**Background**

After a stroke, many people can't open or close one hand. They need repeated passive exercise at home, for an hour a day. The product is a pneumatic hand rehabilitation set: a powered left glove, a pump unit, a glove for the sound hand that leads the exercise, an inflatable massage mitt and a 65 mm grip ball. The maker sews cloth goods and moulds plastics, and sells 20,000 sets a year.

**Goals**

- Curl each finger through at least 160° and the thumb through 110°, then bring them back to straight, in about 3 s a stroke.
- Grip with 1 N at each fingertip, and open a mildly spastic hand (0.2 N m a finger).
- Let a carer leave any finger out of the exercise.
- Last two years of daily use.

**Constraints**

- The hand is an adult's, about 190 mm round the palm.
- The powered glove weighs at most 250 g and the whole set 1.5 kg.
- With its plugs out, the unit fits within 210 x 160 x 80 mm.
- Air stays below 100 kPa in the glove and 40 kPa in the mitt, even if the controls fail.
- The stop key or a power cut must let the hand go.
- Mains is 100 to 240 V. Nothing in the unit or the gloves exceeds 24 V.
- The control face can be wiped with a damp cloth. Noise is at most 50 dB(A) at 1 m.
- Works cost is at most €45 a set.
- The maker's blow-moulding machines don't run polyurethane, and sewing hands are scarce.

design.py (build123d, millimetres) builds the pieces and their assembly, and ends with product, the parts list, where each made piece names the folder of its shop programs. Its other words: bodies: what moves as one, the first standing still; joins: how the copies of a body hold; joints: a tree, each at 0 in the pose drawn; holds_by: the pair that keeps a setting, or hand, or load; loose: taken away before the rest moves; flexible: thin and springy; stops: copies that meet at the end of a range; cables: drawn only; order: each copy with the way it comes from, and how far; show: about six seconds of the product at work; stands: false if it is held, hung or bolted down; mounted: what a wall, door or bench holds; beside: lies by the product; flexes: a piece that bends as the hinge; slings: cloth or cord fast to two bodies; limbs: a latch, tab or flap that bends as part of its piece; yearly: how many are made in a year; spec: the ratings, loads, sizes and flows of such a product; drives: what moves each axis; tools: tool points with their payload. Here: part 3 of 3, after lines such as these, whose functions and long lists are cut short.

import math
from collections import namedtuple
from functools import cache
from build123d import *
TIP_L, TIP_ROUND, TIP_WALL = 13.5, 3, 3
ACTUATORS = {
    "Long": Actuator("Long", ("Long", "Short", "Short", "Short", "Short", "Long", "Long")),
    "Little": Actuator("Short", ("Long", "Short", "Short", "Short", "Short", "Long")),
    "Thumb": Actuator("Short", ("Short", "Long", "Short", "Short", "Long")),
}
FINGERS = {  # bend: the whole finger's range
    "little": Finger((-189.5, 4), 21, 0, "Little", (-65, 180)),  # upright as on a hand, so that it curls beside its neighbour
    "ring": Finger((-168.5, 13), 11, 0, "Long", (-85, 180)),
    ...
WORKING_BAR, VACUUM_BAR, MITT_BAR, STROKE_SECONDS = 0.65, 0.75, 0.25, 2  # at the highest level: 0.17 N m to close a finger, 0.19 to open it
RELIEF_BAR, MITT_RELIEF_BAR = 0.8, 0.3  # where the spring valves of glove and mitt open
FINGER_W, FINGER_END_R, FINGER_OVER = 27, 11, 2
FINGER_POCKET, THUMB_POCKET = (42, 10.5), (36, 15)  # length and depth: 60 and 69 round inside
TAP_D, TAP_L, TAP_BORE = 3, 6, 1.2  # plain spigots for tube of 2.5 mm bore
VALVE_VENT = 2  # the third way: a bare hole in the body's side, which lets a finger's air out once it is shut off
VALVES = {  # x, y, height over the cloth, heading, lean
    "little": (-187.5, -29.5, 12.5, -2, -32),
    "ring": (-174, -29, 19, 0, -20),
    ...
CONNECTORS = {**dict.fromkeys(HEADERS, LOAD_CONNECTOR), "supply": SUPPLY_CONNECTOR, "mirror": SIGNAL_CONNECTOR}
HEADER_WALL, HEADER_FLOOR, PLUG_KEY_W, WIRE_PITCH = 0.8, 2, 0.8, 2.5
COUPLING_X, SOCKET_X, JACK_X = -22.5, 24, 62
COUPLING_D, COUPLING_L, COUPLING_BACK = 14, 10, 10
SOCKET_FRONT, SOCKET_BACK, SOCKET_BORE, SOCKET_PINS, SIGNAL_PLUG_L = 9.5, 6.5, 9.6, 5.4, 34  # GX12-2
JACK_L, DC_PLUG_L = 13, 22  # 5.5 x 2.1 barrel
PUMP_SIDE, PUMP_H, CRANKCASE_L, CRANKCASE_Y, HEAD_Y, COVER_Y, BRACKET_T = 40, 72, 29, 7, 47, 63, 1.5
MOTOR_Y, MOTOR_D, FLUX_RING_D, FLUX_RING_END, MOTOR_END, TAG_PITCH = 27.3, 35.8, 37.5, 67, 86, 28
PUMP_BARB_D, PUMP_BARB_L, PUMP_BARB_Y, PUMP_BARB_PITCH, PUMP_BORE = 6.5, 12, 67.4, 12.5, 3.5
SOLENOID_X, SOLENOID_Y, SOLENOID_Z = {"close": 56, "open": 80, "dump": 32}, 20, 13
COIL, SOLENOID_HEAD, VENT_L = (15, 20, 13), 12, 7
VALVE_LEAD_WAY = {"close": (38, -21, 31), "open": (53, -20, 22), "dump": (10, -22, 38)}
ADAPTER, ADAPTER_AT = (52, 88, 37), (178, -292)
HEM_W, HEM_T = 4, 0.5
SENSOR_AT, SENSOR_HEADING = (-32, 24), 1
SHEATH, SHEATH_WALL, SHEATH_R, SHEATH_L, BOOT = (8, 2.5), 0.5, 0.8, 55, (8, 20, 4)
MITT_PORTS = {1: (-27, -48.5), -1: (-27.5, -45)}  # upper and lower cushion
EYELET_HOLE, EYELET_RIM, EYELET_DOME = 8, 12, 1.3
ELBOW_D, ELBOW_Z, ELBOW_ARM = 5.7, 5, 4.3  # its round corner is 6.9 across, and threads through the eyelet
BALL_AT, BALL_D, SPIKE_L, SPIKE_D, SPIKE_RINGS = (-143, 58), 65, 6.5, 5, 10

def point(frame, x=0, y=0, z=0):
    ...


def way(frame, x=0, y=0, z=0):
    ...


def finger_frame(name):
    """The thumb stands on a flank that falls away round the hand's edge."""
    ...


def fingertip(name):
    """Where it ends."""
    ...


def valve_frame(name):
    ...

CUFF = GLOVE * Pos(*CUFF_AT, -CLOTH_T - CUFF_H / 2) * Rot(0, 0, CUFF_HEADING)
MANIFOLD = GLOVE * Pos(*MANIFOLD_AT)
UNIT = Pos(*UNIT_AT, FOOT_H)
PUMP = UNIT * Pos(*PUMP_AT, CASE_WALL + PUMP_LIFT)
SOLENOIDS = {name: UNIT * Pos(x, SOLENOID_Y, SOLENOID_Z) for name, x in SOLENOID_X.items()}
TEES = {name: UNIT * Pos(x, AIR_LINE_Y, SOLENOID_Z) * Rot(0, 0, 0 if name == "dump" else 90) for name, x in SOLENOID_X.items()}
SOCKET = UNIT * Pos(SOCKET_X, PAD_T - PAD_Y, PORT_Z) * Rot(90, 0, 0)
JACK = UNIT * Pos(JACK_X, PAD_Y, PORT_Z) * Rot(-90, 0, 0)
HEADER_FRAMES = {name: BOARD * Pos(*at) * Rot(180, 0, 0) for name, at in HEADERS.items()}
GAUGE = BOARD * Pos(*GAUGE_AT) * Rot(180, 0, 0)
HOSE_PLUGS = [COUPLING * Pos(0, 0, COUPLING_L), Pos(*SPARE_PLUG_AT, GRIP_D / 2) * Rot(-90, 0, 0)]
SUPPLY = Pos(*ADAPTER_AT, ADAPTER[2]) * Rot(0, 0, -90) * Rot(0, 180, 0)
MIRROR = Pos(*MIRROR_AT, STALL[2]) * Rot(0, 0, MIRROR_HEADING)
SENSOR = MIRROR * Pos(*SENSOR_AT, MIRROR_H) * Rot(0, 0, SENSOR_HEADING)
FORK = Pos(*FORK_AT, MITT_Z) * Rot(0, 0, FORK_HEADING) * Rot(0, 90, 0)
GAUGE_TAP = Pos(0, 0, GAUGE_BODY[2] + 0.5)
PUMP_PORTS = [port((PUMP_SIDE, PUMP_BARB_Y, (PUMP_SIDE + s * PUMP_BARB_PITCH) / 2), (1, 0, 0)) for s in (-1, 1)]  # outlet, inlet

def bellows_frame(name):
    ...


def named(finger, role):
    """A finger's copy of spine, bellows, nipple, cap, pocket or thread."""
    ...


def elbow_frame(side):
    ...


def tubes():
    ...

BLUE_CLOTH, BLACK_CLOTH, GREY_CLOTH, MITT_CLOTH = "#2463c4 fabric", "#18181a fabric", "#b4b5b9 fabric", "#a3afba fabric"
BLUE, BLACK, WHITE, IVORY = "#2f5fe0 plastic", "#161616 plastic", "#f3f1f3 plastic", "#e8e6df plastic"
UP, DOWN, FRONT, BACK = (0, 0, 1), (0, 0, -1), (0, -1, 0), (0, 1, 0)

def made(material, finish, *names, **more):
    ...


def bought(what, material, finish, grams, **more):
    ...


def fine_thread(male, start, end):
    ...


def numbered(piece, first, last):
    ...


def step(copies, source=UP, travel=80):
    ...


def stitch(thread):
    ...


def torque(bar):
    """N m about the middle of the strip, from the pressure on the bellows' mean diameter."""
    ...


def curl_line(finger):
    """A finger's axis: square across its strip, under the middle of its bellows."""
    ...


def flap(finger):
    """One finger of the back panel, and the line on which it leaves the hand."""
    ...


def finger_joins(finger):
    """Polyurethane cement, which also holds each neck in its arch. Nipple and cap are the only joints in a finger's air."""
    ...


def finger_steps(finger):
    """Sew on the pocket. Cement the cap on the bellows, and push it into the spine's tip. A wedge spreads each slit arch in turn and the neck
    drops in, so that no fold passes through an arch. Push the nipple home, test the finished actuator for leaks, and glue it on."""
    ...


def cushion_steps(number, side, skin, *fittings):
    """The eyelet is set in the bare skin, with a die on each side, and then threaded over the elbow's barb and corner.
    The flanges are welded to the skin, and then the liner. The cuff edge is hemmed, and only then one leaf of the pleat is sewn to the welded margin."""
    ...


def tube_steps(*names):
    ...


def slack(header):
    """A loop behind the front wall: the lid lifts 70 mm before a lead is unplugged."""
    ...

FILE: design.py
def lead(header, ends, via, d=1.3):
    """The red and the black wire from a plug on the board to two terminals."""
    wires, size = [], CONNECTORS[header]
    for side, colour, (end, toward) in zip((-1, 1), ("red", "black"), ends):
        shift = side * WIRE_PITCH / 2
        wires.append({"d": d, "finish": f"{colour} plastic", "through": [
            ["base", point(HEADER_FRAMES[header], side * size.span / 2, 0, size.mated), DOWN],
            *[["base", point(UNIT, x + shift, y, z), heading] for (x, y, z), heading in via], ["base", end, toward]]})
    return wires


def hand(**angles):
    return {f"curl {finger}": angle for finger, angle in angles.items()}


MITT_COPIES = ["Upper mitt skin-1", "Lower mitt skin-1", *[copy for piece in ("Mitt liner", "Mitt pleat", "Hem thread", "Mitt thread", "Mitt elbow", "Eyelet", "Eyelet washer") for copy in numbered(piece, 1, 2)],
               *numbered("Mitt relief valve", 1, 2), "Pleat thread-1", "Upper mitt tube-1", "Lower mitt tube-1", "Y piece-1", "Mitt hose-1", "Hose plug-2"]
BOARD_HEADERS = [*numbered("Header", 1, 4), "Supply header-1", "Signal header-1"]
LEAD_PLUGS = [*numbered("Lead plug", 1, 4), "Supply lead plug-1", "Signal lead plug-1"]
INNER_TUBES = [f"{name} tube" for name in ("Pressure", "Suction", "Closing", "Opening", "Dump", "Loop", "Link", "Relief", "Outlet", "Sensor")]
STOPCOCK, EYELET = f"three-way stopcock with wing handle and quarter-turn stops, 4 mm barbs, third port cut back to a {VALVE_VENT} mm hole", f"eyelet {EYELET_HOLE} mm with washer, rim {EYELET_RIM}, nickel plated"
DISPLAY, QUICK_COUPLING = "LED display digit 0.3 inch, red, common cathode", "panel quick coupling 1/8 inch with thumb latch, M12x1"
POWER_SUPPLY = "plug-in power supply 100-240 V to 12 V, 2 A, 24 W, DC plug 5.5 x 2.1"

product = {
    "name": "Pneumatic hand rehabilitation glove",
    "yearly": 20000,
    "pieces": {
        # "fabric" is nylon-faced neoprene on the gloves, hook tape on the pads and TPU-coated nylon on the mitt
        **made("fabric", BLACK_CLOTH, "Hand panel", "Cuff", "Hook pad", "Mirror shell", "Closing tab", "Thumb stall", "Palm pad"),
        **made("fabric", BLUE_CLOTH, "Back panel", "Fingertip pocket", "Thumb pocket", "Wrist strap", "Palm strap"),
        **made("fabric", GREY_CLOTH, "Finger gusset", "Binding", "Tab binding", "Cuff hem"),
        **made("fabric", MITT_CLOTH, "Upper mitt skin", "Lower mitt skin", "Mitt liner", "Mitt pleat"),
        **made("TPU", BLUE, *[f"{kind} spine" for kind in ACTUATORS], "Inlet nipple", "Tip cap"),  # Shore 55 D
        **made("PVC", BLACK, *[f"{kind} bellows" for kind in ACTUATORS], flexible=True),
        **made("PP", BLACK, "Manifold"),
        **made("TPU", "#c9c6c4 plastic", "Mitt elbow"),
        **made("PVC", "#242424 plastic", "Sensor sleeve", flexible=True),  # a soft grade
        **made("ABS", IVORY, "Bottom shell", "Top shell"),
        **made("PET", "#c8c6cb plastic", "Overlay", flexible=True),
        **made("PET", "clear", "Window pane", flexible=True),
        **made("FR4", "green plastic", "Control board"),
        **made("galvanised steel DX51D", "zinc steel", "Valve clamp"),

        **made("rubber EPDM", "black rubber", "Pump sleeve"),
        **made("foam", "black rubber", "Clamp pad"),  # firm EPDM sponge
        **{name: {"bought": f"silicone hose {run.size[1]} x {run.size[0]}", "material": "silicone", "flexible": True,
                  "finish": "#dcdcd6 rubber" if name in INNER_TUBES else "black rubber"} for name, run in tubes().items()},
        **{name: bought("polyester sewing thread", "polyester thread", "#5b8fdc fabric", 0.05) for name in (*[f"{finger.title()} thread" for finger in FINGERS], "Web thread")},
        **{name: bought("polyester sewing thread", "polyester thread", "#5b8fdc fabric", 0.01) for name in ("Crotch thread", "Strap thread", "Hook thread")},
        **{name: bought("polyester sewing thread, grey", "polyester thread", "#8d949c fabric", 0.05) for name in ("Binding thread", "Tab thread", "Hem thread", "Mitt thread", "Pleat thread")},
        **{name: bought("polyester sewing thread, black", "polyester thread", BLACK_CLOTH, grams) for name, grams in (("Seam thread", 0.1), ("Tab root thread", 0.01), ("Palm thread", 0.01))},
        "Valve body": bought(STOPCOCK, "PP", WHITE, 1.2),
        "Valve plug": bought(STOPCOCK, "HDPE", WHITE, 1),
        "Tee": bought("barbed tee 4 mm", "PP", WHITE, 0.5),
        "Sensor tee": bought("barbed reducing tee 4 x 2.5 x 4 mm", "PP", WHITE, 0.4),
        "Y piece": bought("barbed Y connector 4 mm", "PP", WHITE, 0.5),
        "Eyelet": bought(EYELET, "brass", "nickel", 0.3, set=True),
        "Eyelet washer": bought(EYELET, "brass", "nickel", 0.1),
        "Mitt relief valve": bought(f"weld-in relief valve for inflatables, {MITT_RELIEF_BAR} bar at 15 L/min", "TPU", "#c9c6c4 plastic", 1),
        "Grommet": bought("rubber grommet for an 8 mm hole, 8 x 5, 1.5 mm panel", "rubber", "black rubber", 0.5, flexible=True),
        "Washer": bought("large or penny washer ISO7093 M3.5, 11 x 0.8, zinc steel", "mild steel", "zinc steel", 0.53),
        # The highest pressures of pump and solenoid valves are what is asked of their suppliers
        "Pump": bought("diaphragm air and vacuum pump 12 V 10 W, 15 L/min, -0.8 to 1.2 bar", "nylon and steel", "#55575c plastic", 305),
        "Solenoid valve": bought("miniature solenoid air valve 3/2, 12 V 2 W, -0.8 to 1.5 bar", "steel", "zinc steel", 18),
        "Dump valve": bought("miniature solenoid exhaust valve 2/2, normally open, 12 V 1 W, -0.8 to 1.5 bar", "steel", "zinc steel", 17),
        "Relief valve": bought(f"in-line relief valve {RELIEF_BAR} bar, 4 mm barbs", "acetal", WHITE, 4),
        "Pressure sensor": bought("gauge pressure sensor XGZP6859D, -100 to 200 kPa, 5 V", "PPS", BLACK, 0.4),
        "Intake filter": bought("push-on intake filter 3 mm, felt in a silicone boot", "silicone", "#dcdcd6 rubber", 1),
        "Air coupling": bought(QUICK_COUPLING, "brass, nickel plated", "nickel", 13, threads=fine_thread(True, -COUPLING_BACK, 0)),
        "Coupling latch": bought(QUICK_COUPLING, "stainless steel", "stainless steel", 1),
        "Hose plug": bought("quick coupling insert 1/8 inch, open bore, 4 mm barb", "acetal", WHITE, 2),
        "Plug seal": {"bought": "ORING 5.5x1.5"},
        "Panel nut": bought("serrated panel nut M12x1", "brass, nickel plated", "nickel", 1, threads=fine_thread(False, 0, 2)),
        "Signal socket": bought("GX12 panel socket, 2 pins", "zinc alloy, nickel plated", "nickel", 6, threads=fine_thread(True, 0, SOCKET_FRONT)),
        "Signal plug": bought("GX12 cable plug, 2 contacts", "zinc alloy, nickel plated", "nickel", 12, threads=fine_thread(False, 4.5, 8.5)),
        "DC jack": {"bought": "JACK 5.5x2.1"},
        "Jack nut": {"bought": "ISO4035 M8x1"},
        "Adapter": bought(POWER_SUPPLY, "black plastic", BLACK, 127),
        "DC plug": bought("moulded DC plug 5.5 x 2.1", "black plastic", BLACK, 4),
        "Screw": {"bought": "TAPPING 2.9x9.5"},
        "Board screw": {"bought": "TAPPING 2.2x6.5"},
        "Foot": {"bought": "FOOT 12x7"},
        "Digit": bought(DISPLAY, "epoxy", BLACK, 0.8),
        "Digit segments": bought(DISPLAY, "epoxy", "#f0464b plastic", 0.01),
        "Header": bought("JST XH header B2B-XH-A, 3 A", "nylon", WHITE, 0.3),
        "Lead plug": bought("JST XH plug XHP-2, 3 A", "nylon", WHITE, 0.2),
        "Supply header": bought("JST XH header B3B-XH-A, 3 A", "nylon", WHITE, 0.4),
        "Supply lead plug": bought("JST XH plug XHP-3, 3 A", "nylon", WHITE, 0.3),
        "Signal header": bought("JST PH header B2B-PH-K-S, 2 A", "nylon", WHITE, 0.1),
        "Signal lead plug": bought("JST PH plug PHR-2, 2 A", "nylon", WHITE, 0.1),
        "Bend sensor": bought("resistive flex sensor 55 mm, 25 kilohm, with moulded lead", "polyimide", "#242424 plastic", 2),
        "Ball": bought("spiked massage ball 65 mm", "PVC", "#4fd0f5 plastic", 30, prop=True),
    },
    "bodies": {
        "base": [],
        **{f"{finger} tip": [named(finger, "cap"), named(finger, "pocket")] for finger in FINGERS},
        **{f"{finger} handle": [f"Valve plug-{k}"] for k, finger in enumerate(VALVES, 1)},
        "ball": ["Ball-1"],
    },
    "joins": [
        *[join for finger in FINGERS for join in finger_joins(finger)],
        *[[name, "Hand panel-1", "sew"] for name in ("Back panel-1", "Seam thread-1", "Cuff-1")],
        ["Web thread-1", "Back panel-1", "sew"], ["Crotch thread-1", "Back panel-1", "sew"], ["Strap thread-1", "Wrist strap-1", "sew"],
        # The edge seam begins and ends in the hand panel, and runs on through the webs
        ["Little thread-1", "Hand panel-1", "sew"], ["Thumb thread-1", "Hand panel-1", "sew"], ["Index thread-1", "Web thread-1", "sew"],
        ["Ring thread-1", "Crotch thread-1", "sew"], ["Middle thread-1", "Crotch thread-1", "sew"],
        # Straps and tab are sewn at one end; the other hooks into the cloth across the slit, and opens by hand
        ["Wrist strap-1", "Cuff-1", "sew"], ["Palm strap-1", "Cuff-1", "sew"],
        ["Hook pad-1", "Wrist strap-1", "sew"], ["Hook pad-2", "Palm strap-1", "sew"], ["Hook pad-3", "Closing tab-1", "sew"],
        ["Hook thread-1", "Wrist strap-1", "sew"], ["Hook thread-2", "Palm strap-1", "sew"], ["Palm thread-1", "Palm pad-1", "sew"],
        # Tubes, grommets, sleeve and filter are stretched on by hand, and pull off again
        *[[f"{name}-1", end, "press"] for name, run in tubes().items() for end in run.ends],
        ["Pump sleeve-1", "Pump-1", "press"], ["Intake filter-1", "Solenoid valve-2", "press"],
        *[[grommet, "Bottom shell-1", "press"] for grommet in numbered("Grommet", 1, 4)],
        ["Hose plug-1", "Coupling latch-1", "snap"], *[[grommet, "Pump-1", "snap"] for grommet in numbered("Grommet", 1, 4)],
        # Overlay, feet and pads are self-adhesive.
        ["Overlay-1", "Top shell-1", "glue"], ["Window pane-1", "Overlay-1", "glue"], *[[foot, "Bottom shell-1", "glue"] for foot in numbered("Foot", 1, 4)],
        *[[pad, "Valve clamp-1", "glue"] for pad in numbered("Clamp pad", 1, 3)],
        *[[part, "Control board-1", "solder"] for part in (*numbered("Digit", 1, 3), *BOARD_HEADERS, "Pressure sensor-1")],
        *[[f"Digit segments-{k}", f"Digit-{k}", "glue"] for k in (1, 2, 3)],  # cast in by the display's maker
        ["DC plug-1", "DC jack-1", "press"], *[[plug, header, "press"] for plug, header in zip(LEAD_PLUGS, BOARD_HEADERS)],  # sprung contacts and detents hold these
        *[[name, "Mirror shell-1", "sew"] for name in (*numbered("Finger gusset", 1, 3), "Closing tab-1", "Binding-1", "Cuff hem-1", "Thumb stall-1", "Palm pad-1", "Sensor sleeve-1")],
        ["Tab binding-1", "Closing tab-1", "sew"], ["Tab thread-1", "Tab binding-1", "sew"], ["Tab root thread-1", "Closing tab-1", "sew"], ["Binding thread-1", "Binding-1", "sew"],
        ["Bend sensor-1", "Mirror shell-1", "sew"],  # by its boot; the film slides in the sleeve
        ["Upper mitt skin-1", "Mitt liner-1", "weld"], ["Lower mitt skin-1", "Mitt liner-2", "weld"],
        *[[f"Mitt pleat-{k}", f"Mitt liner-{k}", "sew"] for k in (1, 2)], ["Mitt pleat-1", "Mitt pleat-2", "sew"], ["Pleat thread-1", "Mitt pleat-1", "sew"],
        *[[f"{thread} thread-{k}", f"{side} mitt skin-1", "sew"] for thread in ("Hem", "Mitt") for k, side in ((1, "Upper"), (2, "Lower"))],
        ["Mitt elbow-1", "Upper mitt skin-1", "weld"], ["Mitt elbow-2", "Lower mitt skin-1", "weld"], ["Mitt relief valve-1", "Upper mitt skin-1", "weld"], ["Mitt relief valve-2", "Lower mitt skin-1", "weld"],
        ["Eyelet-1", "Upper mitt skin-1", "crimp"], ["Eyelet-2", "Lower mitt skin-1", "crimp"],
    ],
    # Each finger of the back panel is a flap that carries its actuator
    "limbs": [{"name": f"{finger} cloth", "of": "Back panel-1", **flap(finger), "with": [named(finger, role) for role in ("spine", "bellows", "thread")]} for finger in FINGERS],
    "joints": [
        # A finger bends all along its length under one pressure
        # Only the empty glove goes far past straight: the opening stroke pulls with about 2 N at a fingertip.
        *[{"name": f"curl {finger}", "type": "hinge", "on": "base", "moves": f"{finger} tip", "flexes": named(finger, "bellows"), **curl_line(finger)} for finger in FINGERS],
        # The valves hang on their tubes, and roll aside when two neighbours are shut
        *[{"name": f"{finger} valve", "type": "hinge", "on": "base", "moves": f"{finger} handle", "at": point(valve_frame(finger)), "axis": way(valve_frame(finger), z=1),
           "range": [0, 90], "holds_by": [f"Valve plug-{k}", f"Valve body-{k}"]} for k, finger in enumerate(VALVES, 1)],
        {"name": "ball", "type": "slide", "on": "base", "moves": "ball", "at": (*BALL_AT, BALL_D / 2), "axis": (-1, 0, 0), "range": [0, 2 * BALL_D], "loose": True},
    ],
    "stops": [{"joint": f"{finger} valve", "at": at, "between": [f"Valve plug-{k}", f"Valve body-{k}"]} for k, finger in enumerate(VALVES, 1) for at in (0, 90)],
    # Cloth, strip and stitches don't stretch, and bend with the bellows from the hand to the fingertip
    "slings": [[copy, "base", f"{finger} tip"] for finger in FINGERS for copy in (f"{finger} cloth", named(finger, "spine"), named(finger, "thread"))],
    # One pump and one air line drive all fingers together, and only a shut valve takes one out; the torques are those of the weaker, closing stroke, before losses
    "drives": [{"joint": f"curl {finger}", "by": [named(finger, "nipple"), named(finger, "bellows")], "rated": torque(WORKING_BAR), "peak": torque(RELIEF_BAR),
                "speed": FINGERS[finger].bend[1] / STROKE_SECONDS} for finger in FINGERS],
    "tools": [{"on": named(finger, "pocket"), "at": point(finger_frame(finger), 0, fingertip(finger) - FINGER_OVER - TIP_L / 2, -FINGER_POCKET[1] / 2), "payload_kg": 0.1} for finger in FINGERS],
    # 12 V 2 A: adapter, DC jack, "supply" lead, J1, slow 1.5 A fuse with a diode against reversal. 5 V 0.1 A: regulator U1, for controller U2, display driver U3 and sensors.
    # Drive rail, 12 V 1.3 A: through Q5, which the start key latches on. The stop key's normally closed contact cuts it without U2, and U2 can't set it.
    # Pump, 0.85 A, started softly: Q1, J2, "pump" lead. Closing and opening valve, 0.17 A each: Q2 and Q3, J3 and J4, "close" and "open" leads.
    # Dump valve, 0.08 A: straight from that rail, J6, "dump" lead. It is shut only while it has current, so stop, a blown fuse or a mains cut lets glove or mitt down.
    # Bend sensor: its lead, GX12 plug and socket, "mirror" lead, J5, a divider at U2. Line pressure: sensor tube, U4; U2 stops the pump at the level that is set.
    # J1 is the only three-way plug and J5 the only one of 2 mm pitch. J2, J3, J4 and J6 are alike: the drive rail on pin 1, the return on pin 2.
    # Spring valves limit the air whatever U2 does: the relief valve for the glove, and one in each of the mitt's cushions. The pump itself draws 0.8 bar at most.
    "cables": [
        *lead("pump", [(point(PUMP, MOTOR_END + 5, MOTOR_Y - 2, (PUMP_SIDE + s * TAG_PITCH) / 2), BACK) for s in (1, -1)], [*slack("pump"), ((20, -15, 30), (1, 1.5, 0))]),
        *lead("mirror", [(point(SOCKET, s * SOCKET_PINS / 2, 0, -SOCKET_BACK - 3.5), FRONT) for s in (-1, 1)], [*slack("mirror"), ((22, -25, 28), DOWN), ((SOCKET_X, -32, 22), FRONT)]),
        *[wire for name, x in SOLENOID_X.items() for wire in lead(
            name, [(point(SOLENOIDS[name], -5.5 + s, -COIL[1] / 2 - 3, COIL[2] / 2), DOWN) for s in (-0.7, 0.7)],
            [*slack(name), (VALVE_LEAD_WAY[name], (1, 0.6, 0)), ((x - 8, -6, 29), (0.3, 1, 0))])],
        *lead("supply", [(point(JACK, s * 2, 0, -JACK_L), (0, 0.5, -1)) for s in (-1, 1)],  # over both of the pump's tubes, so that it lifts off them
              [*slack("supply"), ((54, -9, 36), (0.5, 1, 0)), ((63, 7, 41), (0.2, 1, 0.7)), ((JACK_X, 33, 49), BACK), ((JACK_X, 51, 34), DOWN)]),
        {"d": 2.6, "finish": "black rubber", "through": [
            ["base", point(SENSOR, 0, 0, BOOT[2] / 2), FRONT], ["base", point(SENSOR, 0, -SENSOR_AT[1] - 1, BOOT[2] / 2 + HEM_T), FRONT], ["base", (-182, -248, 3), FRONT], ["base", (-140, -276, 1.5), (1, 0, 0)],
            ["base", (-60, -284, 9), (1, -0.4, 0)], ["base", (-25, -306, 12), (1, -0.5, 0)], ["base", (35, -304, 2), (1, 0.6, 0)], ["base", point(SOCKET, z=SIGNAL_PLUG_L + 1), BACK]]},
        {"d": 3.4, "finish": "black rubber", "through": [
            ["base", point(JACK, z=DC_PLUG_L + 2), BACK], ["base", (100, -41, 12), DOWN], ["base", (99, -54, 2), FRONT], ["base", (90, -92, 2), FRONT],
            ["base", (88, -200, 2), FRONT], ["base", (88, -262, 3), FRONT], ["base", point(SUPPLY, 0, -ADAPTER[1] / 2 - 10, ADAPTER[2] / 2), (1, 0, 0)]]},
    ],
    # Cloth and tubes are bent into place
    "order": [
        {"put": ["Bottom shell-1"]},
        step(["Air coupling-1", "Coupling latch-1"], FRONT, 40), step("Panel nut-1", BACK, 20), step("Signal socket-1", BACK, 20), step("Panel nut-2", FRONT, 20),
        step("DC jack-1", BACK, 30), step("Jack nut-1", FRONT, 15),
        {"group": "pump", "steps": [{"put": ["Pump-1"]}, step("Pump sleeve-1", (1, 0, 0), 40), step(numbered("Grommet", 1, 4), DOWN, 10)]},
        step("@pump"), step(numbered("Washer", 1, 2)), *[{"put": [f"Washer-{k}"], "path": [(0, 0, 2), (0, aside, 0), (0, 0, 60)]} for k, aside in ((3, 5), (4, -5))],
        step(numbered("Screw", 1, 4)),
        {"group": "opening valve", "steps": [{"put": ["Solenoid valve-2"]}, step("Intake filter-1", BACK, 20)]}, step("@opening valve"),
        step(["Solenoid valve-1", "Dump valve-1"]), {"group": "clamp", "steps": [{"put": ["Valve clamp-1"]}, step(numbered("Clamp pad", 1, 3), DOWN, 20)]},
        step("@clamp"), step(numbered("Screw", 5, 6)),
        {"group": "air line", "steps": [{"put": ["Tee-1"]}, *tube_steps("Link tube"), step("Tee-2", (-1, 0, 0), 10), *tube_steps("Relief tube"), step("Relief valve-1", (-1, 0, 0), 10)]},
        *tube_steps("Closing tube", "Opening tube", "Dump tube"), step("@air line", FRONT, 10), step("Sensor tee-1", FRONT, 10),
        *tube_steps("Loop tube", "Outlet tube", "Pressure tube", "Suction tube"),
        {"group": "board", "steps": [{"put": ["Control board-1"]}, *[step([f"Digit-{k}", f"Digit segments-{k}"], UP, 20) for k in (1, 2, 3)],
                                     step("Pressure sensor-1", DOWN, 20), step(BOARD_HEADERS, DOWN, 20)]},
        {"group": "lid", "steps": [{"put": ["Top shell-1"]}, step("@board", DOWN, 40), step(numbered("Board screw", 1, 6), DOWN, 40), step("Window pane-1", UP, 20), step("Overlay-1", UP, 20),
                                   step(LEAD_PLUGS, DOWN, 30), *tube_steps("Sensor tube")]},
        step("@lid"), step(numbered("Screw", 7, 10), DOWN), step(numbered("Foot", 1, 4), DOWN, 20),
        {"group": "glove", "steps": [
            {"put": ["Hand panel-1"]}, step("Back panel-1"), stitch("Seam thread-1"), stitch("Web thread-1"), stitch("Crotch thread-1"), step("Cuff-1", DOWN),
            step(numbered("Hook pad", 1, 2), DOWN, 20), step("Wrist strap-1", way(CUFF, y=-1), 50), stitch("Strap thread-1"), step("Palm strap-1", DOWN, 20),
            *map(stitch, numbered("Hook thread", 1, 2)),
            *[move for finger in FINGERS for move in finger_steps(finger)],
            *[move for k, finger in enumerate(VALVES, 1) for move in (
                *tube_steps(f"{finger.title()} tube"),
                step([f"Valve body-{k}", f"Valve plug-{k}"], way(valve_frame(finger), y=-1), 10), step(f"{finger.title()} feed tube-1", way(valve_frame(finger), y=-1), 15))],
            step("Manifold-1", FRONT, 20), *tube_steps("Glove hose"), step("Hose plug-1", BACK, 20), step("Plug seal-1", BACK, 20)]},
        step("@glove", FRONT, 20),
        {"group": "mirror glove", "steps": [
            {"put": ["Mirror shell-1"]}, step(numbered("Finger gusset", 1, 3)), step("Cuff hem-1", way(MIRROR, y=-1), 20), step("Thumb stall-1", DOWN, 20), step("Palm pad-1", DOWN, 20),
            step("Hook pad-3"), step("Closing tab-1"), step("Binding-1"), step("Tab binding-1"),
            *map(stitch, ("Palm thread-1", "Binding thread-1", "Tab thread-1", "Tab root thread-1")), step("Sensor sleeve-1"), step("Bend sensor-1", way(SENSOR, y=-1))]},
        step("@mirror glove", UP, 30), step("Signal plug-1", FRONT, 20),
        {"group": "mitt", "steps": [
            *cushion_steps(1, 1, "Upper mitt skin-1", "Mitt relief valve-1"), {"group": "lower cushion", "steps": cushion_steps(2, -1, "Lower mitt skin-1", "Mitt relief valve-2")},
            step("@lower cushion", DOWN, 20), stitch("Pleat thread-1"), *tube_steps("Upper mitt tube", "Lower mitt tube"),
            step("Y piece-1", way(FORK, y=-1), 20), *tube_steps("Mitt hose"), step("Hose plug-2", FRONT, 20), step("Plug seal-2", FRONT, 20)]},
        step("@mitt", DOWN, 40), step("DC plug-1", BACK, 12), step("Adapter-1"), step("Ball-1", (-1, 0, 0), 120),
    ],
    "show": [
        {"move": hand(little=90, ring=100, middle=98, index=85, thumb=80), "seconds": 2},
        {"move": hand(little=-12, ring=-15, middle=-15, index=-15, thumb=-12), "seconds": 2.2},
        {"move": hand(little=0, ring=0, middle=0, index=0, thumb=0), "seconds": 0.7},
        {"move": {"little valve": 90, "middle valve": 90}, "seconds": 0.5},
        {"move": hand(ring=75, index=75, thumb=55), "seconds": 1.2},
    ],
    "stands": False,  # the pump unit stands on its feet, and only the glove is worn
    "mounted": ["Cuff-1"],  # strapped to the wearer's wrist
    "beside": ["Mirror shell-1", *MITT_COPIES],
    "spec": {
        "grams": 1250,
        "volts": 12, "watts": 15,
        "flows": [
            *[{"of": "air", "bar": WORKING_BAR, "bore": 2, "in": point(PUMP * PUMP_PORTS[0], z=PUMP_BARB_L - 1),
               "out": point(bellows_frame(finger), z=fingertip(finger) - TIP_L),
               "open": {f"{finger} valve": 0}, "shut": {f"{finger} valve": 90}} for finger in FINGERS],
            {"of": "air", "bar": VACUUM_BAR, "bore": 2, "in": point(MANIFOLD), "out": point(PUMP * PUMP_PORTS[1], z=PUMP_BARB_L - 1)},
            {"of": "air", "bar": WORKING_BAR, "bore": 1, "in": point(TEES["open"]), "out": point(GAUGE * GAUGE_TAP, z=TAP_L - 1)},
            *[{"of": "air", "bar": MITT_BAR, "bore": 2, "in": point(HOSE_PLUGS[1]), "out": point(elbow_frame(side), z=ELBOW_Z)} for side in MITT_PORTS],
        ],
        "loads": [{"joint": "index valve", "newton_metres": 0.5}, {"in": named("index", "bellows"), "bar": RELIEF_BAR}],
    },
}
